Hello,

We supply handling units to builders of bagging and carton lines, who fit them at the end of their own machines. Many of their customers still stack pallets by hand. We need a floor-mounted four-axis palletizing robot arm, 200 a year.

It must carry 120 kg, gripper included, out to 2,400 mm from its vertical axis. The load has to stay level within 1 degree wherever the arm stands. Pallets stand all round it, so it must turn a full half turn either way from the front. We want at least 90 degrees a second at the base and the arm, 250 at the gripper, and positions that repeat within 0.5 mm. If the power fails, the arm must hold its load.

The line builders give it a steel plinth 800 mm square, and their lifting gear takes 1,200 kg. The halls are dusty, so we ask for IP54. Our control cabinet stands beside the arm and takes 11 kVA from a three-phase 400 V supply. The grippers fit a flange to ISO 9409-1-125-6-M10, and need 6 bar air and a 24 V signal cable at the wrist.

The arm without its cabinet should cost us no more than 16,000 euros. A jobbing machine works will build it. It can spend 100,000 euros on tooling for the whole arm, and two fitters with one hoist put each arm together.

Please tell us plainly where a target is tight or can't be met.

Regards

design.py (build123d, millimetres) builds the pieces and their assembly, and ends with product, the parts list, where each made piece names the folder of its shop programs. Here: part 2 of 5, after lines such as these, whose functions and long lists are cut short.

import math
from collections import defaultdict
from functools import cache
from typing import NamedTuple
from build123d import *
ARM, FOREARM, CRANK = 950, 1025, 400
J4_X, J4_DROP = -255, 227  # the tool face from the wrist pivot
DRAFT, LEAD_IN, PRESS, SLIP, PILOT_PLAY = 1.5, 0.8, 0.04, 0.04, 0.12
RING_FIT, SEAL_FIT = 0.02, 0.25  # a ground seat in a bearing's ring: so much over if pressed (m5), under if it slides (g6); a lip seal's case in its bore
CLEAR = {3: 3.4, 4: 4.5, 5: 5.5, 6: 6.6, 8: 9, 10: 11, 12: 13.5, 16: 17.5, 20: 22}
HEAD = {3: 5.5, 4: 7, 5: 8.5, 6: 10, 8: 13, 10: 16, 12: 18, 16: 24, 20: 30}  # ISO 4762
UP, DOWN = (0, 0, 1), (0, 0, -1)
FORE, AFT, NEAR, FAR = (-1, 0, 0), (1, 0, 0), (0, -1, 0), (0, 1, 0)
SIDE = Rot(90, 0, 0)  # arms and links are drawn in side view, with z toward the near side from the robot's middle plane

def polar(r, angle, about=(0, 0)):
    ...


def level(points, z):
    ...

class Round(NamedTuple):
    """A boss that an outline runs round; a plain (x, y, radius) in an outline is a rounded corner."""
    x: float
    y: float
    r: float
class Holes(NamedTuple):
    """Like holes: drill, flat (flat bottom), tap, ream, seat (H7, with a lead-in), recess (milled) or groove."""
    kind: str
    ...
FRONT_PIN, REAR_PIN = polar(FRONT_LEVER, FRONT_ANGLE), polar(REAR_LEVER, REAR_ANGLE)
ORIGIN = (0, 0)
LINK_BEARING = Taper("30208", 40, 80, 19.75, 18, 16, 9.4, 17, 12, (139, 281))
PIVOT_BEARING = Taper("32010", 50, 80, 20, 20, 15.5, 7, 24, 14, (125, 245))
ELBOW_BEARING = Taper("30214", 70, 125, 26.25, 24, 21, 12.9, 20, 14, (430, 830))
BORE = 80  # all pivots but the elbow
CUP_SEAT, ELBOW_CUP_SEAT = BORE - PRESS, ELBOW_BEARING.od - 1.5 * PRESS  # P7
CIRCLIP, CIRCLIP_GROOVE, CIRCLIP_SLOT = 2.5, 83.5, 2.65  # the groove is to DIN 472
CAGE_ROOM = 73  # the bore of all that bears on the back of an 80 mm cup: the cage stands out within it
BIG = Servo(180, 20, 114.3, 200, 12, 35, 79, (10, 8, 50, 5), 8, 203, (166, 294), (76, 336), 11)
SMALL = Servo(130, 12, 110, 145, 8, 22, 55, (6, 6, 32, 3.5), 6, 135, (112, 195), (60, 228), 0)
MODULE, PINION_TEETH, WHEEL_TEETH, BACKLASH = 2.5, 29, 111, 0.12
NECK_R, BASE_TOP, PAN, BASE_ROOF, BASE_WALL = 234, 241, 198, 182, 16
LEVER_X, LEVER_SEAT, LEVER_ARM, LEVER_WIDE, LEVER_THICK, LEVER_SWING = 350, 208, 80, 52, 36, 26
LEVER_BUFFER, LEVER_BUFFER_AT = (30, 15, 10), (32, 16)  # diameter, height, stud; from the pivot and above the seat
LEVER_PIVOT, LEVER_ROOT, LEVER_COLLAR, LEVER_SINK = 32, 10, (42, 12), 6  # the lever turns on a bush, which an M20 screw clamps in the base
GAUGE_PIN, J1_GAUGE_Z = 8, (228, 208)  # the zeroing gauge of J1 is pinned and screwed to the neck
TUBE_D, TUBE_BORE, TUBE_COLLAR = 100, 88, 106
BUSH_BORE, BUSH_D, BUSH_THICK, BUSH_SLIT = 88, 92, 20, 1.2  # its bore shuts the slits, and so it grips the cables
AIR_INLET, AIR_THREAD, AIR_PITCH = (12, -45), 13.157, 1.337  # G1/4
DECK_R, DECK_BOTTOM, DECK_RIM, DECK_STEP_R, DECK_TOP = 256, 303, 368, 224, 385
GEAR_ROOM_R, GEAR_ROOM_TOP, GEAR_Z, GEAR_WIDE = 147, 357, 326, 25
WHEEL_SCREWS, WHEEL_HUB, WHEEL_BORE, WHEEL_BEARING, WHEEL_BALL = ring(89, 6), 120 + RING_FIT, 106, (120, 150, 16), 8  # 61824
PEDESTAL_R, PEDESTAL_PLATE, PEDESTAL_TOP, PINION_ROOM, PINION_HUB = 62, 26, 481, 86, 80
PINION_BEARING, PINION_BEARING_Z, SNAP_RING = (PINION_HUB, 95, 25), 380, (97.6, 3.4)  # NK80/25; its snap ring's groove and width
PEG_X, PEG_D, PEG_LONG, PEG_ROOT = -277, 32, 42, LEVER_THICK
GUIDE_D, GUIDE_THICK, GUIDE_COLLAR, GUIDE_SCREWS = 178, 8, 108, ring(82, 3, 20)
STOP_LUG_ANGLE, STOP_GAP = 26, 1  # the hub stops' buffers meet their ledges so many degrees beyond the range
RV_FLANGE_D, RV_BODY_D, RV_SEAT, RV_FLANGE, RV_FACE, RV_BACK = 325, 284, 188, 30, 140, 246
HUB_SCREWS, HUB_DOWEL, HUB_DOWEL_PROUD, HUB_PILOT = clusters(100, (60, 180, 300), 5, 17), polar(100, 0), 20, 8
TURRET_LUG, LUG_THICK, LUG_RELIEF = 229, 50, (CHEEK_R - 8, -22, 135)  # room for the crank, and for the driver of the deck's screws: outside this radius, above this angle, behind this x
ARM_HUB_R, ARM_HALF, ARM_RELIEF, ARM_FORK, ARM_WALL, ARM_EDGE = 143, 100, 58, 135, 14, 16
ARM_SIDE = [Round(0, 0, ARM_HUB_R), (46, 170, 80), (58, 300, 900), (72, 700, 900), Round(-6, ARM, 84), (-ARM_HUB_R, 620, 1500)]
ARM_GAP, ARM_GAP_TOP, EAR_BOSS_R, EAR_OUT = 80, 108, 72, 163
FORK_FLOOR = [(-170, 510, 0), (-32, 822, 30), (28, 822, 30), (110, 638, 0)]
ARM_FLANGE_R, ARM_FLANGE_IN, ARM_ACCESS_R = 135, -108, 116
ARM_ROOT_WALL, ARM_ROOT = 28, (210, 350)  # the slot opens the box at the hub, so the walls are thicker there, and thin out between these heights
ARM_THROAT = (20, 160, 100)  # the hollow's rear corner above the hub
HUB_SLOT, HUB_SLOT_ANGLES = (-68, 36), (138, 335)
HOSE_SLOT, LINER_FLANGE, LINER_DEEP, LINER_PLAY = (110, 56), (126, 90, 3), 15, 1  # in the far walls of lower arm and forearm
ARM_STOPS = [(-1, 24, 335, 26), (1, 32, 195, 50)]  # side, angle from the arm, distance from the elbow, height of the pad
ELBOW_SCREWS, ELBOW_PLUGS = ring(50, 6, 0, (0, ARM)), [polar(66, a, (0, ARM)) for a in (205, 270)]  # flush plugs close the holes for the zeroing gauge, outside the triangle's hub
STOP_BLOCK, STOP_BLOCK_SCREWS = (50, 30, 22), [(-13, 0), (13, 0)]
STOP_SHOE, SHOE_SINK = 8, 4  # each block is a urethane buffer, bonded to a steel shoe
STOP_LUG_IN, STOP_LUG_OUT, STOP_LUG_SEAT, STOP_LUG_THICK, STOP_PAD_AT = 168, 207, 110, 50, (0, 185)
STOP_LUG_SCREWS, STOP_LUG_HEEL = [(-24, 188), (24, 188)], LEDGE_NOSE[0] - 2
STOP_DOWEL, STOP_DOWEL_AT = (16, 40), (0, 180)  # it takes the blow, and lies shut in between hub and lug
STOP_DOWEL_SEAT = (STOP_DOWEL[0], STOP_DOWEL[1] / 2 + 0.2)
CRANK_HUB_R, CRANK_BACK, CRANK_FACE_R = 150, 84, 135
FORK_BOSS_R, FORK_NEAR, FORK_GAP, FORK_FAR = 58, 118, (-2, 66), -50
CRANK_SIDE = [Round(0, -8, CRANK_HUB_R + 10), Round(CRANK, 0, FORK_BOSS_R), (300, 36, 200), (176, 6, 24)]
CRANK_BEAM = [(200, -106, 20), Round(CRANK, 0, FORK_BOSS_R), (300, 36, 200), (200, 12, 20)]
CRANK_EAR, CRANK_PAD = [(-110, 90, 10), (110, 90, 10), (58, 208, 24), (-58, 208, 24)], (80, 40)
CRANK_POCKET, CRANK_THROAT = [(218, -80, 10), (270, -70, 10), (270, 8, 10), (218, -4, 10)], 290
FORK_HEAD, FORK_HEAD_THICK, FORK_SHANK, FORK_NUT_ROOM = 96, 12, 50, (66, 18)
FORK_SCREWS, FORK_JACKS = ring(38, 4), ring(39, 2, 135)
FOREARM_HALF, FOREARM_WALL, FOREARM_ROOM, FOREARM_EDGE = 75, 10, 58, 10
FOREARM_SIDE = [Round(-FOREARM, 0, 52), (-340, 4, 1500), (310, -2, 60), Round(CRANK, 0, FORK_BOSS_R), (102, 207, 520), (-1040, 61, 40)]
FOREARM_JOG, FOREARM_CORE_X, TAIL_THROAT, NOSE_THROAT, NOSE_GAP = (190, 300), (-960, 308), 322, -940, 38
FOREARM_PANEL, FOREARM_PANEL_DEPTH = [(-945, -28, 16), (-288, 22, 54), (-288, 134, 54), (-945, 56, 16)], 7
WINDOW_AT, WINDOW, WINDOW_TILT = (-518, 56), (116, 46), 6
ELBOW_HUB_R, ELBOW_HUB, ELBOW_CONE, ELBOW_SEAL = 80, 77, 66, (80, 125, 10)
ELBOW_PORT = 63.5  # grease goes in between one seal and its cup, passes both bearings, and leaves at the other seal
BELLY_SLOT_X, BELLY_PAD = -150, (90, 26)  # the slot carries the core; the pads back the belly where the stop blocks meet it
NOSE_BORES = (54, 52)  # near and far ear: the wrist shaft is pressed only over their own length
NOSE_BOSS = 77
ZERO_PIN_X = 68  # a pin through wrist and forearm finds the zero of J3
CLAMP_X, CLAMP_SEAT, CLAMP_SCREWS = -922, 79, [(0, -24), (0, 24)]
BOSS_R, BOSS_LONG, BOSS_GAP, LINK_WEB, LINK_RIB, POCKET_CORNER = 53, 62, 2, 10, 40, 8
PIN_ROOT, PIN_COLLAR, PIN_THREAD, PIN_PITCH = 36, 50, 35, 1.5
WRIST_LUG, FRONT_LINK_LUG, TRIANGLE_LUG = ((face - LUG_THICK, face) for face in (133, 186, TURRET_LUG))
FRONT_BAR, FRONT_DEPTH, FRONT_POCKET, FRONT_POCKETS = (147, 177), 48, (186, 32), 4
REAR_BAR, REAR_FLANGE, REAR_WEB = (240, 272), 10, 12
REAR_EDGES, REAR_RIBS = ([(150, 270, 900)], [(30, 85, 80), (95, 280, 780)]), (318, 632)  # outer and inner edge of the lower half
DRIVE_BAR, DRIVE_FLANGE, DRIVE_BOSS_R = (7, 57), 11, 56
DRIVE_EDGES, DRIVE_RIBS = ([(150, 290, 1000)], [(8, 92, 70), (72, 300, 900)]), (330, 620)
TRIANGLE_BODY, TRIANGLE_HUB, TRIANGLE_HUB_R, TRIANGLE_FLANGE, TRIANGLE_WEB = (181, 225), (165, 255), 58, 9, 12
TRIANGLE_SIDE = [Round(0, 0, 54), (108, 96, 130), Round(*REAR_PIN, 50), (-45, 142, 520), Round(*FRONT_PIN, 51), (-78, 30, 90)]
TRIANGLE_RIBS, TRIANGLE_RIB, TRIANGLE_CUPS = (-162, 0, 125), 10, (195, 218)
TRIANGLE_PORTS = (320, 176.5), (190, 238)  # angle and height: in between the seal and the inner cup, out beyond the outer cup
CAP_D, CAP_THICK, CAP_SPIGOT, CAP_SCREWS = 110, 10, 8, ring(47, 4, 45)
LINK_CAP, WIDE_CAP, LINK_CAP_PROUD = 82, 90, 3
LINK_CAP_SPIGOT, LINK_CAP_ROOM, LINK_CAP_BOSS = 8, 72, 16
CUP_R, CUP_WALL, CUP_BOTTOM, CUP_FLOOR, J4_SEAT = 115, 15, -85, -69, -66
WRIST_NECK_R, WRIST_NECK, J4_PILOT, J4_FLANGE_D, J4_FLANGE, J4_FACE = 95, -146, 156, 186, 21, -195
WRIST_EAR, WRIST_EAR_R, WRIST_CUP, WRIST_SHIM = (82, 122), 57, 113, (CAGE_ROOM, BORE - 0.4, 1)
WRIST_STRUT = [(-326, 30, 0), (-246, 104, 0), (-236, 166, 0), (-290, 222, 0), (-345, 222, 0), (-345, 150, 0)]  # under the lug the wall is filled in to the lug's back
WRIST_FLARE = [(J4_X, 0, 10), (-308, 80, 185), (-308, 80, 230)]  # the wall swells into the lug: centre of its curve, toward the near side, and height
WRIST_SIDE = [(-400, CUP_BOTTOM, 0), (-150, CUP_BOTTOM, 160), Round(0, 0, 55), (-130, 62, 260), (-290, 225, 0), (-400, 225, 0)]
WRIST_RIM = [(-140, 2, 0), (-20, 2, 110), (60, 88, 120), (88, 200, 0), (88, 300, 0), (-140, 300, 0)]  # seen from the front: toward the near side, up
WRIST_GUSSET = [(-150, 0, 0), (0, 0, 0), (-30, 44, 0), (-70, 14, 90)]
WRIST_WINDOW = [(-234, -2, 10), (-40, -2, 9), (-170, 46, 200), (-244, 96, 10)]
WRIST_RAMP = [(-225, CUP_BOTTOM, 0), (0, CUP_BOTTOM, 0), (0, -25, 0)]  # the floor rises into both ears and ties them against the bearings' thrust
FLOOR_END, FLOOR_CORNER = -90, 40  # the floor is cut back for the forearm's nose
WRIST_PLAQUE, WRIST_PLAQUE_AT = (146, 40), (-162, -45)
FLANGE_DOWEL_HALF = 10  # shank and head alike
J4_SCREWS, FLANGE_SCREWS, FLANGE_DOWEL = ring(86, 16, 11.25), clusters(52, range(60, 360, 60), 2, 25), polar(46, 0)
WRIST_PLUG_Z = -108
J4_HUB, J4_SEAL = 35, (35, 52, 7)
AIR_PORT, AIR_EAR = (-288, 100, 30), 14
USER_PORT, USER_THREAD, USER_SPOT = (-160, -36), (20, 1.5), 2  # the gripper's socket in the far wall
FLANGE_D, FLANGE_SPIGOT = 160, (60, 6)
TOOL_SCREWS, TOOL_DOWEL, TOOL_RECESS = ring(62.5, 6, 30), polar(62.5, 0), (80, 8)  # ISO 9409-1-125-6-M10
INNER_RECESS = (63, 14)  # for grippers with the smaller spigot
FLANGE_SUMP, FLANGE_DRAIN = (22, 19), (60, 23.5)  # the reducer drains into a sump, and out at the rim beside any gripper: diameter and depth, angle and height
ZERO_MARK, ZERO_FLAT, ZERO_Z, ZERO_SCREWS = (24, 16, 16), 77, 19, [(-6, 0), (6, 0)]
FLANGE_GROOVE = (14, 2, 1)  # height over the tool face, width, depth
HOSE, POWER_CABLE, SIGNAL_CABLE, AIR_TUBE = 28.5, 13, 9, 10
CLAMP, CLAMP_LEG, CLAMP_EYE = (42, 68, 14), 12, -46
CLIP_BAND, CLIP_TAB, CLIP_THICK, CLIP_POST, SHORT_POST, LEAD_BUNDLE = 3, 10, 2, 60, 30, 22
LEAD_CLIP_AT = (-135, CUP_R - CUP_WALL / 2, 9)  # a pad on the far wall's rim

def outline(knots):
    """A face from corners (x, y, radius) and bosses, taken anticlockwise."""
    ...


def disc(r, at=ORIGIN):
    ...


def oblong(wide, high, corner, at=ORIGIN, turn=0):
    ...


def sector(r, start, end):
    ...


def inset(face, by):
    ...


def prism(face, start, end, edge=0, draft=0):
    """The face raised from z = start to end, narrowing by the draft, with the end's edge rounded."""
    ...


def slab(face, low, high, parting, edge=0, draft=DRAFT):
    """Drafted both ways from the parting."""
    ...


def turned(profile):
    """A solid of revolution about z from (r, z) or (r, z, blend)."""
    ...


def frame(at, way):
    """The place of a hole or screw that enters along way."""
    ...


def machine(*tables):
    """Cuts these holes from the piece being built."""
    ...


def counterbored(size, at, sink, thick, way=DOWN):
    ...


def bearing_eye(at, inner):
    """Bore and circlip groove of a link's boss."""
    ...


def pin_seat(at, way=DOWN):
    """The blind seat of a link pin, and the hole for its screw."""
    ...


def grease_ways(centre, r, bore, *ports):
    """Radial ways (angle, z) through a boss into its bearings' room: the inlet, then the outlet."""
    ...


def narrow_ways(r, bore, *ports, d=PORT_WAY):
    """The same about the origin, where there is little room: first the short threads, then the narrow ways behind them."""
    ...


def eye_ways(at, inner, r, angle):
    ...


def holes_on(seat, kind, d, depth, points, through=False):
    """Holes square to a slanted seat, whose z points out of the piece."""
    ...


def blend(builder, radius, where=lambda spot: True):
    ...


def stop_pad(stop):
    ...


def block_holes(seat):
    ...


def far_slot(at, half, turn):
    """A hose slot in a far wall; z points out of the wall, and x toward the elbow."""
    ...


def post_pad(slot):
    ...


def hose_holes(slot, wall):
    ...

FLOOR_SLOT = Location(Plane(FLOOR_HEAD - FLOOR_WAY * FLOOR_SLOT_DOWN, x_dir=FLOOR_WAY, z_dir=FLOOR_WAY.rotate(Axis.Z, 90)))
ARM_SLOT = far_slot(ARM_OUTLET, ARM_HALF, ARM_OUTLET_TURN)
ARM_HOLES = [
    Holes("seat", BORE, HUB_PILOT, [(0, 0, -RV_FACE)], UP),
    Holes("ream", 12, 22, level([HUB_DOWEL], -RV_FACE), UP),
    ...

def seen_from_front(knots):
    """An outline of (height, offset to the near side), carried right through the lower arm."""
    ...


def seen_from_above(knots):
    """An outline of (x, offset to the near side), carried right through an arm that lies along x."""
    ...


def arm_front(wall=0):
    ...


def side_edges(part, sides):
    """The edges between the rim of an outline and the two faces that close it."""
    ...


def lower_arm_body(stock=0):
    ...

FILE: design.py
@cache
def lower_arm_room():
    """One core: the hollow, the fork's gap and the windows, which carry its prints."""
    top, (low, high) = ARM + 120, ARM_ROOT
    fork = outline([*FORK_FLOOR, (110, top, 0), (-170, top, 0)])
    throat = [Round(0, 0, ARM_ACCESS_R), ARM_THROAT, (ARM_HUB_R, top, 0), (-ARM_HUB_R, top, 0), (ARM_WALL - ARM_HUB_R - 1, high, 0), (-ARM_ACCESS_R, low, 300)]
    with BuildPart() as hollow:
        add(prism(inset(outline(ARM_SIDE), ARM_WALL), -160, 160))
        add(seen_from_front(arm_front(ARM_WALL)), mode=Mode.INTERSECT)
        add(prism(outline(throat), -160, 160), mode=Mode.INTERSECT)
        add(prism(inset(fork, -ARM_WALL), -160, 160), mode=Mode.SUBTRACT)
        add(seen_from_front([(-200, -ARM_HALF, 0), (high, -ARM_HALF, 0), (high, ARM_WALL - ARM_HALF - 1, 0), (low, ARM_ROOT_WALL - ARM_HALF, 300), (-200, ARM_ROOT_WALL - ARM_HALF, 0)]), mode=Mode.SUBTRACT)
        add([stop_pad(stop) for stop in ARM_STOPS], mode=Mode.SUBTRACT)
    with BuildPart() as gap:
        add(prism(fork, -160, 160))
        add(seen_from_front([(500, -ARM_GAP, 0), (700, -ARM_GAP, 600), (top, -ARM_GAP_TOP - 10, 0), (top, ARM_GAP_TOP + 10, 0), (700, ARM_GAP, 600), (500, ARM_GAP, 0)]), mode=Mode.INTERSECT)
        for s in (-1, 1):
            add(prism(disc(EAR_BOSS_R, (0, ARM)), s * ARM_FORK, s * ARM_GAP, 3), mode=Mode.SUBTRACT)
        add([stop_pad(stop) for stop in ARM_STOPS], mode=Mode.SUBTRACT)
    with BuildPart() as slot:  # the hose comes in here at every lean of the arm
        add(prism(sector(ARM_HUB_R + 50, *HUB_SLOT_ANGLES), *HUB_SLOT))
        fillet([e for e in slot.edges().filter_by(GeomType.LINE) if abs((e % 0).Z) < 0.1], 36)
    with BuildPart() as room:
        add([hollow.part, gap.part, slot.part])
        add(prism(disc(ARM_ACCESS_R), ARM_FLANGE_IN, ARM_RELIEF + 40))
        add([slot * prism(oblong(*HOSE_SLOT, 28), -20, 10) for slot in (FLOOR_SLOT, ARM_SLOT)])
    return room.part


def make_lower_arm():
    with BuildPart() as arm:
        add(lower_arm_body())
        add(lower_arm_room(), mode=Mode.SUBTRACT)
        machine(ARM_HOLES)
    return arm.part


# ---- Crank ----
FORK_HOLES = [
    Holes("recess", FORK_HEAD + 1, FORK_HEAD_THICK, [(CRANK, 0, FORK_NEAR)]),
    Holes("seat", FORK_SHANK, FORK_NEAR - FORK_HEAD_THICK - FORK_GAP[1], [(CRANK, 0, FORK_NEAR - FORK_HEAD_THICK)], through=True),
    Holes("tap", 8, 18, level([(CRANK + x, y) for x, y in FORK_SCREWS], FORK_NEAR - FORK_HEAD_THICK)),
    Holes("recess", *FORK_NUT_ROOM, [(CRANK, 0, FORK_FAR)], UP),
    Holes("seat", FORK_SHANK, FORK_GAP[0] - FORK_FAR - FORK_NUT_ROOM[1], [(CRANK, 0, FORK_FAR + FORK_NUT_ROOM[1])], UP, True)]
CRANK_HOLES = [
    *FORK_HOLES,
    Holes("seat", BORE, HUB_PILOT, [(0, 0, RV_FACE)]),
    Holes("ream", 12, 22, level([HUB_DOWEL], RV_FACE)),
    Holes("tap", 16, 34, level(HUB_SCREWS, RV_FACE)),  # blind: these screws come out of the reducer's grease
    Holes("tap", 12, STOP_LUG_SEAT - CRANK_BACK, level(STOP_LUG_SCREWS, STOP_LUG_SEAT), through=True),
    Holes("seat", *STOP_DOWEL_SEAT, level([STOP_DOWEL_AT], STOP_LUG_SEAT))]
CRANK_PARTING = CRANK_BACK + 10


def fork_gap(throat):
    """The core between the ears, with its print beyond them."""
    return Plane.XZ * prism(oblong(240, FORK_GAP[1] - FORK_GAP[0], 8, (throat + 120, sum(FORK_GAP) / 2)), -150, 150)


@cache
def crank_body(stock=0):
    with BuildPart() as crank:
        add(slab(outline(CRANK_SIDE), CRANK_BACK, FORK_NEAR, CRANK_PARTING, 5))
        add(slab(outline(CRANK_EAR), CRANK_BACK, STOP_LUG_SEAT - 3, CRANK_PARTING))
        add(prism(oblong(*CRANK_PAD, 10, STOP_PAD_AT), STOP_LUG_SEAT - 4, STOP_LUG_SEAT + stock, draft=3))
        add(prism(disc(CRANK_FACE_R + 1), FORK_NEAR - 2, RV_FACE + stock, draft=2))
        blend(crank, 3, lambda spot: spot.Z > FORK_NEAR - 1)
        add(prism(inset(outline(CRANK_BEAM), 0.2), CRANK_PARTING, FORK_FAR, 5, 1))
        add(prism(outline(CRANK_POCKET), FORK_FAR - 1, CRANK_BACK - 10, 6, 1.5), mode=Mode.SUBTRACT)
        add(prism(disc(78), CRANK_BACK - 1, FORK_NEAR - 4, 8, 4), mode=Mode.SUBTRACT)
    return crank.part


def make_crank():
    with BuildPart() as crank:
        add(crank_body())
        add(fork_gap(CRANK_THROAT), mode=Mode.SUBTRACT)
        machine(CRANK_HOLES)
    return crank.part


# ---- Forearm ----
CLAMP_AT = Location(Plane((CLAMP_X, CLAMP_SEAT, 0), x_dir=AFT, z_dir=FAR))
BELLY_SLOT = Location(Plane((BELLY_SLOT_X, 0, 0), x_dir=AFT, z_dir=NEAR))
FOREARM_SLOT = far_slot(WINDOW_AT, FOREARM_HALF - FOREARM_PANEL_DEPTH, WINDOW_TILT)  # the far window takes the hose in
ELBOW_CORE = ELBOW_BEARING.od - 14
ELBOW_WAYS = narrow_ways(ELBOW_HUB_R, ELBOW_BEARING.od, (315, -ELBOW_PORT), (315, ELBOW_PORT))
FOREARM_HOLES = [
    *FORK_HOLES,
    *(Holes("seat", d, NOSE_BOSS - NOSE_GAP, [(-FOREARM, 0, s * NOSE_BOSS)], (0, 0, -s), True) for d, s in zip(NOSE_BORES, (1, -1))),
    Holes("seat", ELBOW_CUP_SEAT, ELBOW_HUB - ELBOW_CONE + ELBOW_BEARING.width, [(0, 0, ELBOW_HUB)]),
    Holes("seat", ELBOW_CUP_SEAT, ELBOW_HUB - ELBOW_CONE + ELBOW_BEARING.width, [(0, 0, -ELBOW_HUB)], UP),
    *(Holes("ream", GAUGE_PIN, FOREARM_HALF - NOSE_GAP, [(ZERO_PIN_X - FOREARM, 0, s * FOREARM_HALF)], (0, 0, -s), True) for s in (1, -1)),
    holes_on(CLAMP_AT, "tap", 6, 14, CLAMP_SCREWS),
    *hose_holes(FOREARM_SLOT, FOREARM_WALL),
    *ELBOW_WAYS]


@cache
def forearm_body(stock=0):
    a, b = FOREARM_JOG
    plan = [(-1200, -FOREARM_HALF, 0), (a, -FOREARM_HALF, 120), (b, FORK_FAR, 120), (600, FORK_FAR, 0), (600, FORK_NEAR, 0), (b, FORK_NEAR, 100), (a, FOREARM_HALF, 100), (-1200, FOREARM_HALF, 0)]
    with BuildPart() as arm:
        add(slab(inset(outline(FOREARM_SIDE), -1), -130, 130, 0, draft=1))
        add(seen_from_above(plan), mode=Mode.INTERSECT)
        fillet(side_edges(arm.part, 0.7), FOREARM_EDGE - 3)
        for s in (-1, 1):
            add(prism(outline(FOREARM_PANEL), s * (FOREARM_HALF + 1), s * (FOREARM_HALF - FOREARM_PANEL_DEPTH), 5, 20), mode=Mode.SUBTRACT)
        add(slab(disc(ELBOW_HUB_R + 1), -ELBOW_HUB - stock, ELBOW_HUB + stock, 0, draft=1))
        add(slab(disc(40, (-FOREARM, 0)), -NOSE_BOSS - stock, NOSE_BOSS + stock, 0, draft=1))
        add(CLAMP_AT * prism(oblong(28, 68, 5), -12, 0))
        add(post_pad(FOREARM_SLOT))
    return arm.part


@cache
def forearm_room():
    """One core: the hollow, with its prints in the windows, the belly slot and the nose."""
    (start, end), (a, b), wide, step = FOREARM_CORE_X, FOREARM_JOG, FOREARM_HALF - FOREARM_WALL, FOREARM_PANEL[1][0]
    far = [(start + 32, -FOREARM_ROOM, 8), (step + 10, -FOREARM_ROOM, 40), (step + 50, -wide, 40)]
    plan = [*far, (a, -wide, 100), (end, FORK_FAR + 14, 10), (end, FORK_NEAR - 14, 10), (a, wide, 100), *((x, -y, r) for x, y, r in reversed(far))]
    with BuildPart() as room:
        add(slab(inset(outline(FOREARM_SIDE), FOREARM_WALL - 1), -130, 130, 0, draft=1))
        add(seen_from_above(plan), mode=Mode.INTERSECT)
        add(prism(disc(ELBOW_HUB_R - 4), -90, 90), mode=Mode.SUBTRACT)
        add(CLAMP_AT * prism(oblong(28, 68, 5), -24, 0), mode=Mode.SUBTRACT)
        add([prism(oblong(BELLY_PAD[0], 2 * BELLY_PAD[1], 12, (side * distance, 0)), -130, 130) for side, _, distance, _ in ARM_STOPS], mode=Mode.SUBTRACT)
        add(seen_from_above([(-1120, -NOSE_GAP, 0), (NOSE_THROAT, -NOSE_GAP, 12), (NOSE_THROAT, NOSE_GAP, 12), (-1120, NOSE_GAP, 0)]) & prism(oblong(400, 240, 0, (-FOREARM, 0)), -90, 90))
        add(Plane.YZ * prism(oblong(78, 2 * NOSE_GAP - 8, 16, (10, 0)), start, start + 50))
        add(prism(oblong(*WINDOW, 23, WINDOW_AT, WINDOW_TILT), 0, FOREARM_HALF + 30))
        add([slot * prism(oblong(*HOSE_SLOT, 28), -30, 40) for slot in (BELLY_SLOT, FOREARM_SLOT)])
    return room.part


def elbow_core():
    return prism(disc(ELBOW_CORE / 2), -ELBOW_HUB - 30, ELBOW_HUB + 30)


def make_forearm():
    with BuildPart() as arm:
        add(forearm_body())
        add([forearm_room(), fork_gap(TAIL_THROAT), elbow_core()], mode=Mode.SUBTRACT)
        machine(FOREARM_HOLES)
    return arm.part


# ---- Links and triangle ----
def pockets(face, flange, bosses, ribs):
    """What is left of a link's face inside its flanges, between its bosses and ribs."""
    with BuildSketch() as panes:
        add(inset(face, flange))
        add([*bosses, *ribs], mode=Mode.SUBTRACT)
    return [inset(inset(pane, POCKET_CORNER), -POCKET_CORNER) for pane in panes.faces()]


def ribbed(face, panes, span, web, bosses, stock, backed=()):
    """An I section with its pockets, and bosses (centre, radius, low, high) that get stock on both faces. Backed panes have no pocket on the far side."""
    low, high = span
    middle = (low + high) / 2
    with BuildPart() as link:
        add(slab(face, low, high, middle, 3))
        add([prism(pane, middle + s * (high - middle + 0.5), middle + s * web / 2, 4, 4) for pane in panes for s in (-1, 1) if s > 0 or pane not in backed], mode=Mode.SUBTRACT)
        add([slab(disc(r + 0.8, at), a - stock, b + stock, middle) for at, r, a, b in bosses])
        blend(link, 3)
    return link.part


def eye(at, inner, r=BOSS_R):
    return at, r, inner, inner + BOSS_LONG


FRONT_EYE, REAR_EYE, TRIANGLE_EYE = WRIST_LUG[1] + BOSS_GAP, TURRET_LUG + BOSS_GAP, FRONT_LINK_LUG[1] + BOSS_GAP
DRIVE_EYE = (sum(FORK_GAP) - BOSS_LONG) / 2
FRONT_LINK_HOLES = [*bearing_eye((-FOREARM, 0), FRONT_EYE), *pin_seat((0, 0, FRONT_LINK_LUG[1]))]
REAR_LINK_HOLES = [*bearing_eye(ORIGIN, REAR_EYE), *bearing_eye((0, ARM), REAR_EYE)]
DRIVE_LINK_HOLES = [*bearing_eye(ORIGIN, DRIVE_EYE), *bearing_eye((0, ARM), DRIVE_EYE)]
DRIVE_WAYS = [eye_ways(at, DRIVE_EYE, DRIVE_BOSS_R, angle) for at, angle in ((ORIGIN, 270), ((0, ARM), 90))]
FRONT_OUTLETS = eye_ways((-FOREARM, 0), FRONT_EYE, BOSS_R, 300)[:1]  # these eyes are greased through their caps; the outlet lies at the seal
REAR_OUTLETS = [eye_ways(at, REAR_EYE, BOSS_R, angle)[0] for at, angle in ((ORIGIN, 330), ((0, ARM), 10))]
TRIANGLE_WAYS = [narrow_ways(TRIANGLE_HUB_R + 0.5, BORE, *TRIANGLE_PORTS), eye_ways(FRONT_PIN, TRIANGLE_EYE, BOSS_R, 212)]
TRIANGLE_HOLES = [
    *bearing_eye(FRONT_PIN, TRIANGLE_EYE), *pin_seat((*REAR_PIN, TRIANGLE_LUG[1])),
    Holes("seat", CUP_SEAT, TRIANGLE_HUB[1] - TRIANGLE_HUB[0], [(0, 0, TRIANGLE_HUB[1])], through=True, both=True),
    Holes("groove", CIRCLIP_GROOVE, CIRCLIP_SLOT, [(0, 0, TRIANGLE_CUPS[0] + CIRCLIP_SLOT), (0, 0, TRIANGLE_CUPS[1])]),
    Holes("tap", 5, 12, level(CAP_SCREWS, TRIANGLE_HUB[1])),
    Holes("recess", 2 * BOSS_R + 12, TRIANGLE_EYE - TRIANGLE_LUG[0], [(*FRONT_PIN, TRIANGLE_LUG[0])], UP)]  # room for the front link's boss


@cache
def front_link_casting(stock=0):
    half, (long, wide) = FRONT_DEPTH / 2, FRONT_POCKET
    face = outline([Round(-FOREARM, 0, BOSS_R - 2), (78 - FOREARM, -half, 130), (-78, -half, 130), Round(0, 0, BOSS_R - 2), (-78, half, 130), (78 - FOREARM, half, 130)])
    panes = [oblong(long, wide, 10, (-FOREARM / 2 + (long + LINK_RIB) * (k - (FRONT_POCKETS - 1) / 2), 0)) for k in range(FRONT_POCKETS)]
    return ribbed(face, panes, FRONT_BAR, LINK_WEB, [eye((-FOREARM, 0), FRONT_EYE), (ORIGIN, BOSS_R, *FRONT_LINK_LUG)], stock)


def bowed_link(edges, ribs, flange, bar, web, inner, r, stock):
    """Bowed to the rear, so that it passes the shoulder when the arm leans forward."""
    outer, hollow = ([*half, *((x, ARM - y, blend) for x, y, blend in reversed(half))] for half in edges)
    face = outline([Round(0, 0, r - 2), *outer, Round(0, ARM, r - 2), *reversed(hollow)])
    panes = pockets(face, flange, [disc(r + 26, (0, y)) for y in (0, ARM)], [oblong(200, LINK_RIB, 0, (110, y), (y - ARM / 2) / 20) for y in ribs])
    return ribbed(face, panes, bar, web, [eye((0, y), inner, r) for y in (0, ARM)], stock)


@cache
def rear_link_casting(stock=0):
    return bowed_link(REAR_EDGES, REAR_RIBS, REAR_FLANGE, REAR_BAR, REAR_WEB, REAR_EYE, BOSS_R, stock)


@cache
def drive_link_casting(stock=0):
    return bowed_link(DRIVE_EDGES, DRIVE_RIBS, DRIVE_FLANGE, DRIVE_BAR, LINK_WEB + 6, DRIVE_EYE, DRIVE_BOSS_R, stock)


@cache
def triangle_casting(stock=0):
    face = outline(TRIANGLE_SIDE)
    bosses = [(FRONT_PIN, BOSS_R, TRIANGLE_LUG[0], TRIANGLE_EYE + BOSS_LONG), (REAR_PIN, BOSS_R, *TRIANGLE_LUG), (ORIGIN, TRIANGLE_HUB_R, *TRIANGLE_HUB)]
    panes = pockets(face, TRIANGLE_FLANGE, [disc(r + 5, at) for at, r, _, _ in bosses], [oblong(TRIANGLE_RIB, 600, 0, (x, 0)) for x in TRIANGLE_RIBS])
    rear_arm = [pane for pane in panes if pane.center().X > 0]  # the rear link pulls beside this arm and twists it, so its far side is solid
    return ribbed(face, panes, TRIANGLE_BODY, TRIANGLE_WEB, bosses, stock, rear_arm)


def bored(casting, *tables):
    with BuildPart() as link:
        add(casting)
        machine(*tables)
    return link.part


def make_front_link():
    return bored(front_link_casting(), FRONT_LINK_HOLES, FRONT_OUTLETS)

def make_rear_link():
    return bored(rear_link_casting(), REAR_LINK_HOLES, REAR_OUTLETS)


def make_drive_link():
    return bored(drive_link_casting(), DRIVE_LINK_HOLES, *DRIVE_WAYS)


def make_triangle():
    return bored(triangle_casting(), TRIANGLE_HOLES, *TRIANGLE_WAYS)


# ---- Wrist housing, upright ----
J4 = (J4_X, 0)
WRIST_HOLES = [
    Holes("seat", J4_PILOT, 8, [(*J4, WRIST_NECK)], UP),
    Holes("tap", 8, 16, level([(J4_X + x, y) for x, y in J4_SCREWS], WRIST_NECK), UP),
    Holes("seat", SMALL.pilot, 5, [(*J4, J4_SEAT)]),
    Holes("seat", J4_SEAL[1], 10, [(*J4, J4_SEAT - 5)]),
    Holes("tap", 8, 16, level([(J4_X + x, y) for x, y in SMALL.screws], J4_SEAT)),
    Holes("tap", AIR_THREAD, 2 * AIR_EAR, [(AIR_PORT[0] - AIR_EAR, *AIR_PORT[1:])], AFT, True, AIR_PITCH),
    Holes("tap", 6, 13, [LEAD_CLIP_AT]),
    Holes("flat", 30, USER_SPOT, [(USER_PORT[0], CUP_R, USER_PORT[1])], NEAR),
    Holes("tap", USER_THREAD[0], CUP_WALL - USER_SPOT, [(USER_PORT[0], CUP_R - USER_SPOT, USER_PORT[1])], NEAR, True, USER_THREAD[1]),
    *pin_seat((FRONT_PIN[0], -WRIST_LUG[1], FRONT_PIN[1]), FAR)]
for s, way in ((1, FAR), (-1, NEAR)):
    WRIST_HOLES += [
        Holes("seat", BORE, WRIST_EAR[1] - WRIST_EAR[0], [(0, -s * WRIST_EAR[1], 0)], way, True),
        Holes("ream", GAUGE_PIN, WRIST_EAR[1] - WRIST_EAR[0] - 4, [(ZERO_PIN_X, s * (4 - WRIST_EAR[1]), 0)], way, True),
        Holes("tap", 5, 12, [(x, -s * WRIST_EAR[1], z) for x, z in CAP_SCREWS], way),
        Holes("flat", 20, 6, [(J4_X, -s * (WRIST_NECK_R + 2), WRIST_PLUG_Z)], way),  # grease goes in on the near side, and down through the reducer; the far plug is the vent
        Holes("tap", 12, 25, [(J4_X, s * (4 - WRIST_NECK_R), WRIST_PLUG_Z)], way, True, 1.5)]
# In the side view, between seal and cup: grease goes in at the far ear, through its bearing, along the shaft's bore and back through the near bearing
WRIST_WAYS = grease_ways(ORIGIN, WRIST_EAR_R, BORE, *((290, s * (WRIST_EAR[0] + 13)) for s in (-1, 1)))
WRIST_PORTS = [h._replace(at=[(x, -near, z) for x, z, near in h.at], way=(h.way[0], 0, h.way[1])) for h in WRIST_WAYS]


def cup_plan(r, end):
    return outline([Round(J4_X, 0, r), (end, -r, 0), (end, r, 0)])


@cache
def wrist_casting(stock=0):
    inside = CUP_R - CUP_WALL
    with BuildPart() as walls:
        add(prism(cup_plan(CUP_R, 100), 260, CUP_BOTTOM - 1))
        loft([Pos(x - J4_X, -near, z) * cup_plan(CUP_R - 1 - near, -180) for x, near, z in WRIST_FLARE], ruled=True)
        add(SIDE * prism(outline(WRIST_SIDE), -140, 140), mode=Mode.INTERSECT)
        add(Plane((0, 0, 0), x_dir=NEAR, z_dir=FORE) * prism(outline(WRIST_RIM), -100, 400), mode=Mode.SUBTRACT)
        add(SIDE * prism(outline(WRIST_GUSSET), -inside, -CUP_R))
        add(prism(cup_plan(inside, 100), 300, CUP_FLOOR, 6) - SIDE * prism(outline(WRIST_RAMP), -CUP_R, CUP_R), mode=Mode.SUBTRACT)
        add(prism(oblong(200, 2 * WRIST_EAR[0], FLOOR_CORNER, (FLOOR_END + 100, 0)), -120, 0), mode=Mode.SUBTRACT)
        add(SIDE * prism(outline(WRIST_WINDOW), 60, 140), mode=Mode.SUBTRACT)
        long, high = WRIST_PLAQUE
        arrow = [(-long / 2, 0, 2), (high / 2 - long / 2, -high / 2, 2), (long / 2 - high / 2, -high / 2, 2), (long / 2, 0, 2), (long / 2 - high / 2, high / 2, 2), (high / 2 - long / 2, high / 2, 2)]
        add(SIDE * Pos(*WRIST_PLAQUE_AT) * prism(outline(arrow), CUP_R + 1, CUP_R - 2), mode=Mode.SUBTRACT)
    with BuildPart() as wrist:
        add(walls.part)
        add(prism(disc(WRIST_NECK_R, J4), CUP_BOTTOM + 2, WRIST_NECK - stock))
        blend(wrist, 6, lambda spot: abs(spot.Z - CUP_BOTTOM) < 0.1)
        add(prism(oblong(SMALL.frame + 4, SMALL.frame + 4, 22, J4), CUP_FLOOR - 2, J4_SEAT + stock))
        add(SIDE * prism(disc(BOSS_R, FRONT_PIN), WRIST_LUG[0], WRIST_LUG[1] + stock))
        add((SIDE * prism(outline(WRIST_STRUT), WRIST_LUG[0], CUP_R)) & prism(cup_plan(CUP_R - 2, 100), 0, 260))
        for s in (-1, 1):
            add(SIDE * prism(disc(WRIST_EAR_R), s * WRIST_EAR[0], s * (WRIST_EAR[1] + stock)))
            add(SIDE * prism(oblong(40, 40, 6, (ZERO_PIN_X - 7, 0)), s * (WRIST_EAR[0] + 6), s * (WRIST_EAR[1] - 4)))
        add(Plane.YZ * prism(outline([(inside - 4, -10, 0), (CUP_R - 7, -10, 0), Round(*AIR_PORT[1:], 14)]), AIR_PORT[0] - AIR_EAR, AIR_PORT[0] + AIR_EAR))
        add(prism(oblong(22, CUP_WALL - 1, 3, LEAD_CLIP_AT[:2]), 0, LEAD_CLIP_AT[2]))
        add(Pos(*J4) * turned([(0, WRIST_NECK - 10), (J4_PILOT / 2 - 9, WRIST_NECK - 10), (J4_PILOT / 2 - 11, CUP_BOTTOM - 4, 10), (22, CUP_BOTTOM - 4), (22, J4_SEAT + 10), (0, J4_SEAT + 10)]), mode=Mode.SUBTRACT)
    return wrist.part


def make_wrist_housing():
    return bored(wrist_casting(), WRIST_HOLES, WRIST_PORTS)


# ---- Shafts, pins, spacers and caps: half sections (r, z), anticlockwise ----
def sleeve(bore, outer, long, edge=0.5):
    a, b = bore / 2, outer / 2
    return [(a + edge, 0), (b - edge, 0), (b, edge), (b, long - edge), (b - edge, long), (a + edge, long), (a, long - edge), (a, edge)]


def spacer(bore, outer, long, rib=0, step=0):
    """Between two cones, and within their cages. A rib, a step back from the cages, keeps it near the axis until the shaft comes, which its wide chamfers then take in."""
    a, b, r = bore / 2, outer / 2, rib / 2
    half = [(a, 1.5), (a + 1.5, 0), (b - 0.3, 0), (b, 0.3)] + [(b, step), (r - 0.5, step), (r, step + 0.5)] * bool(rib)
    return half + [(x, long - z) for x, z in reversed(half)]


def threaded_end(journal, thread, shoulder, end):
    """A bearing journal's end, the relief and the locknut's thread."""
    r, t = journal / 2, thread / 2
    return [(r, shoulder - 1.5), (r - 1.5, shoulder), (t - 1.2, shoulder), (t - 1.2, shoulder + 2.5), (t, shoulder + 2.5), (t, end - 1.2), (t - 1.2, end), (0, end)]


PAIR = 2 * LINK_BEARING.width + CIRCLIP  # over the two bearings of a link's boss
PIN_SHOULDER = BOSS_GAP + (BOSS_LONG - PAIR) / 2
PIN_END, NUT_GRIP = PIN_SHOULDER + PAIR + 9, 2.5
ROOT_R, CONE_R = (LINK_BEARING.bore + PRESS) / 2, (LINK_BEARING.bore - RING_FIT) / 2  # the cones slide on, and the nut clamps them
LINK_PIN = [(0, -PIN_ROOT), (ROOT_R - 1, -PIN_ROOT), (ROOT_R, 2 - PIN_ROOT), (ROOT_R, 0), (PIN_COLLAR / 2, 0), (PIN_COLLAR / 2, PIN_SHOULDER - 1.5), (PIN_COLLAR / 2 - 0.8, PIN_SHOULDER),
            (CONE_R, PIN_SHOULDER), *threaded_end(2 * CONE_R, PIN_THREAD, PIN_SHOULDER + PAIR - NUT_GRIP, PIN_END)]
LINK_PIN_HOLES = [Holes("tap", 12, 30, [(0, 0, -PIN_ROOT)], UP), Holes("flat", LINK_CAP_BOSS + 4, LINK_CAP_SPIGOT + 1, [(0, 0, PIN_END)])]

FORK_SEAT = FORK_NEAR - FORK_HEAD_THICK  # the fork pin is drawn from under its head, toward the far side
FORK_SHOULDER = FORK_SEAT - DRIVE_EYE - (BOSS_LONG + PAIR) / 2
FORK_NUT = FORK_SEAT - FORK_FAR - FORK_NUT_ROOM[1] + 2
SHANK_R = (FORK_SHANK - SLIP) / 2
FORK_PIN = [(0, -FORK_HEAD_THICK), (FORK_HEAD / 2 - 1, -FORK_HEAD_THICK), (FORK_HEAD / 2, 1 - FORK_HEAD_THICK), (FORK_HEAD / 2, 0), (SHANK_R, 0), (SHANK_R, FORK_SHOULDER - 1.5), (SHANK_R - 0.8, FORK_SHOULDER),
            (CONE_R, FORK_SHOULDER), *threaded_end(2 * CONE_R, PIN_THREAD, FORK_NUT - NUT_GRIP, FORK_NUT + 11)]
FORK_PIN_HOLES = [*counterbored(8, level(FORK_SCREWS, -FORK_HEAD_THICK), 8, FORK_HEAD_THICK, UP), Holes("tap", 6, FORK_HEAD_THICK, level(FORK_JACKS, -FORK_HEAD_THICK), UP, True)]
FORK_SLEEVE = sleeve(LINK_BEARING.bore + RING_FIT, FORK_SHANK - SLIP, FORK_NUT - FORK_SHOULDER - PAIR, 0.8)
# Shims and elbow spacer are turned long, and ground to their own pair of bearings for a preload of 0.03 to 0.05; each has its nominal length here
LINK_SHIM = spacer(LINK_BEARING.bore + 0.3, 48, PAIR - 2 * LINK_BEARING.cone)  # too short for a rib: it lies on a mandrel, which the pin pushes out

ELBOW_FLANGE, ELBOW_STEP, ELBOW_THREAD = (122, 14), 140, 45
TRIANGLE_CONES = (TRIANGLE_CUPS[0] - PIVOT_BEARING.width, TRIANGLE_CUPS[1] + PIVOT_BEARING.width)
EAR_R, JOURNAL_R, END_R, SLEEVE_R = (BORE - SLIP) / 2, (ELBOW_BEARING.bore - RING_FIT) / 2, (PIVOT_BEARING.bore - RING_FIT) / 2, (ELBOW_BEARING.bore + RING_FIT) / 2
ELBOW_SHAFT = [(0, -EAR_OUT - ELBOW_FLANGE[1]), (ELBOW_FLANGE[0] / 2 - 1, -EAR_OUT - ELBOW_FLANGE[1]), (ELBOW_FLANGE[0] / 2, 1 - EAR_OUT - ELBOW_FLANGE[1]), (ELBOW_FLANGE[0] / 2, -EAR_OUT), (EAR_R, -EAR_OUT),
               (EAR_R, -ELBOW_CONE - 2), (EAR_R - 1, -ELBOW_CONE), (JOURNAL_R, -ELBOW_CONE),
               (JOURNAL_R, ELBOW_STEP - 10), (JOURNAL_R - 4, ELBOW_STEP), (END_R, ELBOW_STEP), *threaded_end(2 * END_R, ELBOW_THREAD, TRIANGLE_CONES[1] - NUT_GRIP, TRIANGLE_CONES[1] + 13)]
ELBOW_SHAFT_HOLES = [Holes("drill", CLEAR[10], ELBOW_FLANGE[1], [(x, y - ARM, -EAR_OUT - ELBOW_FLANGE[1]) for x, y in ELBOW_SCREWS], UP, True)]
ELBOW_SPACER = spacer(ELBOW_BEARING.bore + 0.3, 82, 2 * (ELBOW_CONE - ELBOW_BEARING.cone), ELBOW_CORE - 5, 14)
ELBOW_SLEEVE = [(SLEEVE_R + 1, ELBOW_CONE), (EAR_R - 1, ELBOW_CONE), (EAR_R, ELBOW_CONE + 2), (EAR_R, EAR_OUT), (30, EAR_OUT), (30, TRIANGLE_CONES[0] - 1.5), (29.2, TRIANGLE_CONES[0]),
                (25.2, TRIANGLE_CONES[0]), (25.2, ELBOW_STEP + 2), (SLEEVE_R, ELBOW_STEP + 2), (SLEEVE_R, ELBOW_CONE + 1)]
TRIANGLE_SHIM = spacer(PIVOT_BEARING.bore + 0.3, 56, TRIANGLE_CUPS[1] - TRIANGLE_CUPS[0], 67, 5)

WRIST_CONE, WRIST_SHAFT_HALF, WRIST_COLLAR = WRIST_CUP - PIVOT_BEARING.width, WRIST_CUP - 1, 60
WRIST_SEAT_R, (NEAR_EAR_R, FAR_EAR_R) = (PIVOT_BEARING.bore + RING_FIT) / 2, ((d + PRESS) / 2 for d in NOSE_BORES)
WRIST_SHAFT = [(0, -WRIST_SHAFT_HALF), (WRIST_SEAT_R - 1, -WRIST_SHAFT_HALF), (WRIST_SEAT_R, 2 - WRIST_SHAFT_HALF), (WRIST_SEAT_R, 1 - NOSE_BOSS), (FAR_EAR_R - 0.3, 1 - NOSE_BOSS), (FAR_EAR_R, 3 - NOSE_BOSS),
               (FAR_EAR_R, NOSE_GAP - 2), (NEAR_EAR_R - 0.3, NOSE_GAP - 2), (NEAR_EAR_R, NOSE_GAP), (NEAR_EAR_R, NOSE_BOSS), (WRIST_COLLAR / 2, NOSE_BOSS), (WRIST_COLLAR / 2, WRIST_CONE - 2), (WRIST_COLLAR / 2 - 1, WRIST_CONE),
               (WRIST_SEAT_R, WRIST_CONE), (WRIST_SEAT_R, WRIST_SHAFT_HALF - 2), (WRIST_SEAT_R - 1, WRIST_SHAFT_HALF), (0, WRIST_SHAFT_HALF)]
WRIST_SHAFT_HOLES = [Holes("tap", 16, 30, [(0, 0, -WRIST_SHAFT_HALF)], UP),  # a screw draws the shaft in, up to its collar
                     *(Holes("drill", d, WRIST_SHAFT_HALF, [(0, 0, s * WRIST_SHAFT_HALF)], (0, 0, -s)) for d, s in ((14, -1), (16, 1)))]  # the grease way
WRIST_SPACER = sleeve(PIVOT_BEARING.bore + 0.1, WRIST_COLLAR, WRIST_CONE - NOSE_BOSS, 0.8)

SPIGOT_R = (CUP_SEAT - SLIP) / 2
PIVOT_CAP = [(0, 0), (CAGE_ROOM / 2, 0), (CAGE_ROOM / 2, -CAP_SPIGOT), (SPIGOT_R - 0.8, -CAP_SPIGOT), (SPIGOT_R, 0.8 - CAP_SPIGOT), (SPIGOT_R, 0), (CAP_D / 2, 0), (CAP_D / 2, CAP_THICK - 1), (CAP_D / 2 - 1, CAP_THICK), (0, CAP_THICK)]
PIVOT_CAP_HOLES = counterbored(5, level(CAP_SCREWS, CAP_THICK), 5, CAP_THICK)


def link_cap_section(d, hollow=()):
    r, end = CUP_SEAT / 2 + PRESS, -LINK_CAP_SPIGOT
    return [*(hollow or [(0, end)]), (r - 0.5, end), (r, end + 1.5), (r, 0), (d / 2, 0), (d / 2, LINK_CAP_PROUD - 0.8), (d / 2 - 0.8, LINK_CAP_PROUD), (0, LINK_CAP_PROUD)]


NUT_ROOM = [(LINK_CAP_ROOM / 2, 0), (LINK_CAP_ROOM / 2, -LINK_CAP_SPIGOT)]
LINK_CAP_SECTION = link_cap_section(LINK_CAP, [(0, -LINK_CAP_SPIGOT), (LINK_CAP_BOSS / 2, -LINK_CAP_SPIGOT), (LINK_CAP_BOSS / 2, 0), *NUT_ROOM])
WIDE_CAP_SECTION = link_cap_section(WIDE_CAP, [(0, 0), *NUT_ROOM])
LINK_CAP_HOLES = [Holes("flat", 16, 0.5, [(0, 0, LINK_CAP_PROUD)]),  # the plug's thread takes the grease gun, and the screw that pushes the cap off
                  Holes("tap", 8, LINK_CAP_PROUD + LINK_CAP_SPIGOT - 0.5, [(0, 0, LINK_CAP_PROUD - 0.5)], through=True, fine=1)]

TUBE_R, TUBE_SEAT, TUBE_TOP = (TUBE_D + 0.09) / 2, PAN - 2, DECK_TOP + 2
CABLE_TUBE = [(TUBE_BORE / 2 + 3.5, BASE_ROOF), (TUBE_R - 1, BASE_ROOF), (TUBE_R, BASE_ROOF + 2), (TUBE_R, TUBE_SEAT), (TUBE_COLLAR / 2, TUBE_SEAT), (TUBE_COLLAR / 2, TUBE_SEAT + 6), (TUBE_D / 2, TUBE_SEAT + 6),
              (TUBE_D / 2, TUBE_TOP - 3), (TUBE_D / 2 - 1.5, TUBE_TOP), (TUBE_BORE / 2 + 2, TUBE_TOP), (TUBE_BORE / 2, TUBE_TOP - 2), (TUBE_BORE / 2, BASE_ROOF + 10)]
GUIDE_TOP = GUIDE_THICK + BUSH_THICK
GUIDE_RING = [(TUBE_D / 2 + 1, 0), (GUIDE_D / 2, 0), (GUIDE_D / 2, GUIDE_THICK - 1), (GUIDE_D / 2 - 1, GUIDE_THICK), (GUIDE_COLLAR / 2, GUIDE_THICK), (GUIDE_COLLAR / 2, GUIDE_TOP - 1), (GUIDE_COLLAR / 2 - 1, GUIDE_TOP),
              (BUSH_D / 2, GUIDE_TOP), (BUSH_BORE / 2, GUIDE_TOP - 3), (BUSH_BORE / 2, GUIDE_THICK), (BUSH_BORE / 2 - 3, GUIDE_THICK), (BUSH_BORE / 2 - 3, 5), (TUBE_D / 2 + 1, 5)]
GUIDE_HOLES = [Holes("drill", CLEAR[5], GUIDE_THICK, level(GUIDE_SCREWS, GUIDE_THICK), through=True)]
BUSH_R, COLLAR_Z = (LEVER_PIVOT - 1.5 * SLIP) / 2, LEVER_THICK - LEVER_COLLAR[1] + 0.2
LEVER_BUSH = [(CLEAR[20] / 2, -LEVER_ROOT), (BUSH_R - LEAD_IN, -LEVER_ROOT), (BUSH_R, LEAD_IN - LEVER_ROOT), (BUSH_R, COLLAR_Z), (LEVER_COLLAR[0] / 2, COLLAR_Z), (LEVER_COLLAR[0] / 2, LEVER_THICK - 0.5),
              (LEVER_COLLAR[0] / 2 - 0.5, LEVER_THICK), (HEAD[20] / 2 + 0.5, LEVER_THICK), (HEAD[20] / 2 + 0.5, LEVER_THICK - LEVER_SINK), (CLEAR[20] / 2, LEVER_THICK - LEVER_SINK)]
# The pegs stand the drive's peak torque (28 kN). In a crash at full speed and reach (2.2 kJ) they give at 100 kN, which lever, anvil and screw outlast; each bends about 22 degrees, and both are renewed
PEG_R = (PEG_D + PRESS) / 2
STOP_PEG = [(0, -PEG_ROOT), (PEG_R - 1, -PEG_ROOT), (PEG_R, 2 - PEG_ROOT), (PEG_R, PEG_LONG - 1), (PEG_R - 1, PEG_LONG), (0, PEG_LONG)]
PEG_HOLES = [Holes("tap", 8, 16, [(0, 0, PEG_LONG)]), Holes("drill", 6.8, PEG_ROOT + PEG_LONG, [(0, 0, PEG_LONG)], through=True)]  # for the puller; the air of the seat goes out here

FLANGE_THICK, FLANGE_PILOT_R = J4_DROP + J4_FACE, (FLANGE_SPIGOT[0] - SLIP) / 2
TOOL_FLANGE = [(0, INNER_RECESS[1]), (INNER_RECESS[0] / 2, INNER_RECESS[1]), (INNER_RECESS[0] / 2, TOOL_RECESS[1] + LEAD_IN), (INNER_RECESS[0] / 2 + LEAD_IN, TOOL_RECESS[1]),
               (TOOL_RECESS[0] / 2, TOOL_RECESS[1]), (TOOL_RECESS[0] / 2, LEAD_IN), (TOOL_RECESS[0] / 2 + LEAD_IN, 0), (FLANGE_D / 2 - 1, 0), (FLANGE_D / 2, 1),
               (FLANGE_D / 2, FLANGE_GROOVE[0]), (FLANGE_D / 2 - FLANGE_GROOVE[2], FLANGE_GROOVE[0]), (FLANGE_D / 2 - FLANGE_GROOVE[2], sum(FLANGE_GROOVE[:2])), (FLANGE_D / 2, sum(FLANGE_GROOVE[:2])),
               (FLANGE_D / 2, FLANGE_THICK - 1), (FLANGE_D / 2 - 1, FLANGE_THICK), (FLANGE_PILOT_R, FLANGE_THICK), (FLANGE_PILOT_R, FLANGE_THICK + FLANGE_SPIGOT[1] - LEAD_IN),
               (FLANGE_PILOT_R - LEAD_IN, FLANGE_THICK + FLANGE_SPIGOT[1]), (0, FLANGE_THICK + FLANGE_SPIGOT[1])]
ZERO_AT = Location(Plane((-ZERO_FLAT, 0, ZERO_Z + 4), x_dir=FAR, z_dir=FORE))
DRAIN_WAYS = narrow_ways(FLANGE_D / 2, FLANGE_SUMP[0], FLANGE_DRAIN, d=6.5)
FLANGE_HOLES = [
    Holes("flat", *FLANGE_SUMP, [(0, 0, FLANGE_THICK + FLANGE_SPIGOT[1])]), *DRAIN_WAYS,
    *counterbored(10, level(FLANGE_SCREWS, 0), 11, FLANGE_THICK, UP), Holes("tap", 10, 18, level(TOOL_SCREWS, 0), UP), Holes("ream", 10, 12, level([TOOL_DOWEL], 0), UP),
    Holes("ream", 8, FLANGE_DOWEL_HALF + 1, level([FLANGE_DOWEL], FLANGE_THICK)), Holes("tap", 4, 10, [tuple((ZERO_AT * Pos(*p)).position) for p in ZERO_SCREWS], AFT)]


def lathe_piece(section, holes=()):
    with BuildPart() as piece:
        add(turned(section))
        machine(holes)
    return piece.part


def make_link_pin():
    return lathe_piece(LINK_PIN, LINK_PIN_HOLES)


def make_fork_pin():
    return lathe_piece(FORK_PIN, FORK_PIN_HOLES)


def make_fork_sleeve():
    return lathe_piece(FORK_SLEEVE)


def make_link_shim():
    return lathe_piece(LINK_SHIM)


def make_elbow_shaft():
    return lathe_piece(ELBOW_SHAFT, ELBOW_SHAFT_HOLES)


def make_elbow_spacer():
    return lathe_piece(ELBOW_SPACER)


def make_elbow_sleeve():
    return lathe_piece(ELBOW_SLEEVE)


def make_triangle_shim():
    return lathe_piece(TRIANGLE_SHIM)


def make_wrist_shaft():
    return lathe_piece(WRIST_SHAFT, WRIST_SHAFT_HOLES)


def make_wrist_spacer():
    return lathe_piece(WRIST_SPACER)


def make_pivot_cap():
    return lathe_piece(PIVOT_CAP, PIVOT_CAP_HOLES)


def make_link_cap():
    return lathe_piece(LINK_CAP_SECTION, LINK_CAP_HOLES)


def make_wide_cap():
    return lathe_piece(WIDE_CAP_SECTION)


def make_cable_tube():
    return lathe_piece(CABLE_TUBE)


def make_guide_ring():
    return lathe_piece(GUIDE_RING, GUIDE_HOLES)


def make_lever_bush():
    return lathe_piece(LEVER_BUSH)


def make_stop_peg():
    return lathe_piece(STOP_PEG, PEG_HOLES)


def make_tool_flange():
    with BuildPart() as flange:
        add(turned(TOOL_FLANGE))
        with Locations((-ZERO_FLAT, 0, FLANGE_THICK)):  # the flat for the zero mark
            Box(10, FLANGE_D, 2 * (FLANGE_THICK - ZERO_Z + 4), align=(Align.MAX, Align.CENTER, Align.CENTER), mode=Mode.SUBTRACT)
        machine(FLANGE_HOLES)
    return flange.part


# ---- The spur stage of J1 ----
def tooth_gaps(module, teeth, backlash, first=0):
    """The gaps of an involute wheel of 20 degrees; one lies at the angle first."""
    pitch = module * teeth / 2
    base, root, tip = pitch * math.cos(math.radians(20)), pitch - 1.25 * module, pitch + module + 0.3

    def involute(r):
        angle = math.acos(min(base / r, 1))
        return math.tan(angle) - angle

    radii = [root + (tip - root) * k / 5 for k in range(6)]
    flank = [polar(r, math.degrees((math.pi * module / 2 + backlash) / 2 / pitch + involute(r) - involute(pitch))) for r in radii]
    other = [(x, -y) for x, y in flank]
    gap = Face(Wire([Edge.make_spline([Vector(p) for p in other]), Edge.make_line(other[-1], flank[-1]), Edge.make_spline([Vector(p) for p in reversed(flank)]), Edge.make_line(flank[0], other[0])]))
    return [Rot(0, 0, first + 360 * k / teeth) * gap for k in range(teeth)]


def cut_teeth(module, teeth, low, high):
    add([Pos(0, 0, low - 0.5) * Solid.extrude(gap, (0, 0, high - low + 1)) for gap in tooth_gaps(module, teeth, BACKLASH)], mode=Mode.SUBTRACT)


WHEEL_TIP, PINION_TIP, WHEEL_PILOT = MODULE * (WHEEL_TEETH + 2) / 2, MODULE * (PINION_TEETH + 2) / 2, (140, 4)
WHEEL_SHOULDER, WHEEL_TOP = GEAR_ROOM_TOP - GEAR_Z, GEAR_ROOM_TOP - GEAR_Z + WHEEL_BEARING[2]
CENTRE_WHEEL = [(WHEEL_PILOT[0] / 2, 0), (WHEEL_TIP, 0), (WHEEL_TIP, GEAR_WIDE), (WHEEL_HUB / 2 + 4, GEAR_WIDE), (WHEEL_HUB / 2 + 4, WHEEL_SHOULDER), (WHEEL_HUB / 2, WHEEL_SHOULDER), (WHEEL_HUB / 2, WHEEL_TOP - 1),
                (WHEEL_HUB / 2 - 1, WHEEL_TOP), (WHEEL_BORE / 2, WHEEL_TOP), (WHEEL_BORE / 2, WHEEL_PILOT[1]), (WHEEL_PILOT[0] / 2, WHEEL_PILOT[1])]
WHEEL_HOLES = counterbored(8, level(WHEEL_SCREWS, GEAR_WIDE), 9, GEAR_WIDE)
MOTOR_SHOULDER, PINION_FLOOR, PINION_NECK, PINION_RELIEF = -4, -BIG.reach - 3, 56, 44
PINION_TEETH_Z = (GEAR_Z - 2 - PEDESTAL_TOP, GEAR_Z + GEAR_WIDE + 3 - PEDESTAL_TOP)
PINION_RAMP = [(PINION_HUB / 2 - 2.5, PINION_BEARING_Z - PEDESTAL_TOP - 9), (PINION_HUB / 2, PINION_BEARING_Z - PEDESTAL_TOP)]  # it leads the hub through the seal and into the needles
PINION = [(PINION_RELIEF / 2, PINION_TEETH_Z[0]), (PINION_TIP, PINION_TEETH_Z[0]), (PINION_TIP, PINION_TEETH_Z[1]), (PINION_NECK / 2, PINION_TEETH_Z[1]), (PINION_NECK / 2, PINION_RAMP[0][1]), *PINION_RAMP,
          (PINION_HUB / 2, MOTOR_SHOULDER), (BIG.shaft / 2 + 1, MOTOR_SHOULDER), (BIG.shaft / 2, MOTOR_SHOULDER - 1), (BIG.shaft / 2, PINION_FLOOR), (PINION_RELIEF / 2, PINION_FLOOR)]
PINION_WASHER = [(CLEAR[8] / 2, 0), *sleeve(CLEAR[8], PINION_RELIEF - 1, 6)[1:5], (CLEAR[8] / 2, 6)]


def keyway_reach(motor):
    return motor.shaft / 2 + motor.key[1] - motor.key[3] + 0.3


def make_centre_wheel():
    with BuildPart() as wheel:
        add(turned(CENTRE_WHEEL))
        cut_teeth(MODULE, WHEEL_TEETH, 0, GEAR_WIDE)
        machine(WHEEL_HOLES)
    return wheel.part


def make_pinion():
    with BuildPart() as pinion:
        add(turned(PINION))
        cut_teeth(MODULE, PINION_TEETH, *PINION_TEETH_Z)
        Box(keyway_reach(BIG), BIG.key[0], -PINION_FLOOR, align=(Align.MIN, Align.CENTER, Align.MAX), mode=Mode.SUBTRACT)  # DIN 6885
    return pinion.part


def make_pinion_washer():
    return lathe_piece(PINION_WASHER)


# ---- Stops, clamp and zero mark ----
def lug_flank(side):
    """The seat of a stop block on a stop lug."""
    way = 90 + side * STOP_LUG_ANGLE
    out = Vector(*polar(1, way + side * 90))
    return Location(Plane(Vector(*polar((STOP_LUG_IN + STOP_LUG_OUT) / 2, way), STOP_LUG_THICK / 2) - out * STOP_BLOCK[2], x_dir=UP, z_dir=out))


def lug_corner(r, side):
    way = 90 + side * STOP_LUG_ANGLE
    return polar(STOP_BLOCK[2], way - side * 90, polar(r, way))


STOP_LUG = [(*lug_corner(STOP_LUG_HEEL, 1), 2), (0, STOP_LUG_IN - 2, 120), (*lug_corner(STOP_LUG_HEEL, -1), 2), (*lug_corner(STOP_LUG_OUT, -1), 2), (0, STOP_LUG_OUT + 12, 180), (*lug_corner(STOP_LUG_OUT, 1), 2)]
STOP_LUG_HOLES = [Holes("seat", *STOP_DOWEL_SEAT, level([STOP_DOWEL_AT], 0), UP), Holes("ream", GAUGE_PIN, STOP_LUG_THICK, level([STOP_DOWEL_AT], 0), UP, True),
                  *counterbored(12, level(STOP_LUG_SCREWS, STOP_LUG_THICK), 12, STOP_LUG_THICK), *(block_holes(lug_flank(side)) for side in (-1, 1))]
STOP_FACE, SHOE_HOLES = oblong(*STOP_BLOCK[:2], 3), counterbored(8, level(STOP_BLOCK_SCREWS, STOP_SHOE), SHOE_SINK, STOP_SHOE)
STOP_LEVER = [Round(-LEVER_ARM, 0, LEVER_WIDE / 2), Round(0, 0, LEVER_WIDE / 2)]
BUFFER_SEATS = [frame((-LEVER_BUFFER_AT[0], s * LEVER_WIDE / 2, LEVER_BUFFER_AT[1]), (0, -s, 0)) for s in (1, -1)]
LEVER_HOLES = [Holes("recess", LEVER_COLLAR[0] + 1, LEVER_COLLAR[1], [(0, 0, LEVER_THICK)]), Holes("seat", LEVER_PIVOT, LEVER_THICK - LEVER_COLLAR[1], [(0, 0, LEVER_THICK - LEVER_COLLAR[1])], through=True),
               Holes("seat", PEG_D, LEVER_THICK, [(-LEVER_ARM, 0, LEVER_THICK)], through=True), *(holes_on(seat, "tap", 8, LEVER_BUFFER[2] + 3, [ORIGIN]) for seat in BUFFER_SEATS)]
ZERO_HOLES = counterbored(4, level(ZERO_SCREWS, ZERO_MARK[2]), 4.5, ZERO_MARK[2])
CLAMP_BACK, CLAMP_DROP = 12, -CLAMP_EYE - HOSE / 2 - CLIP_BAND
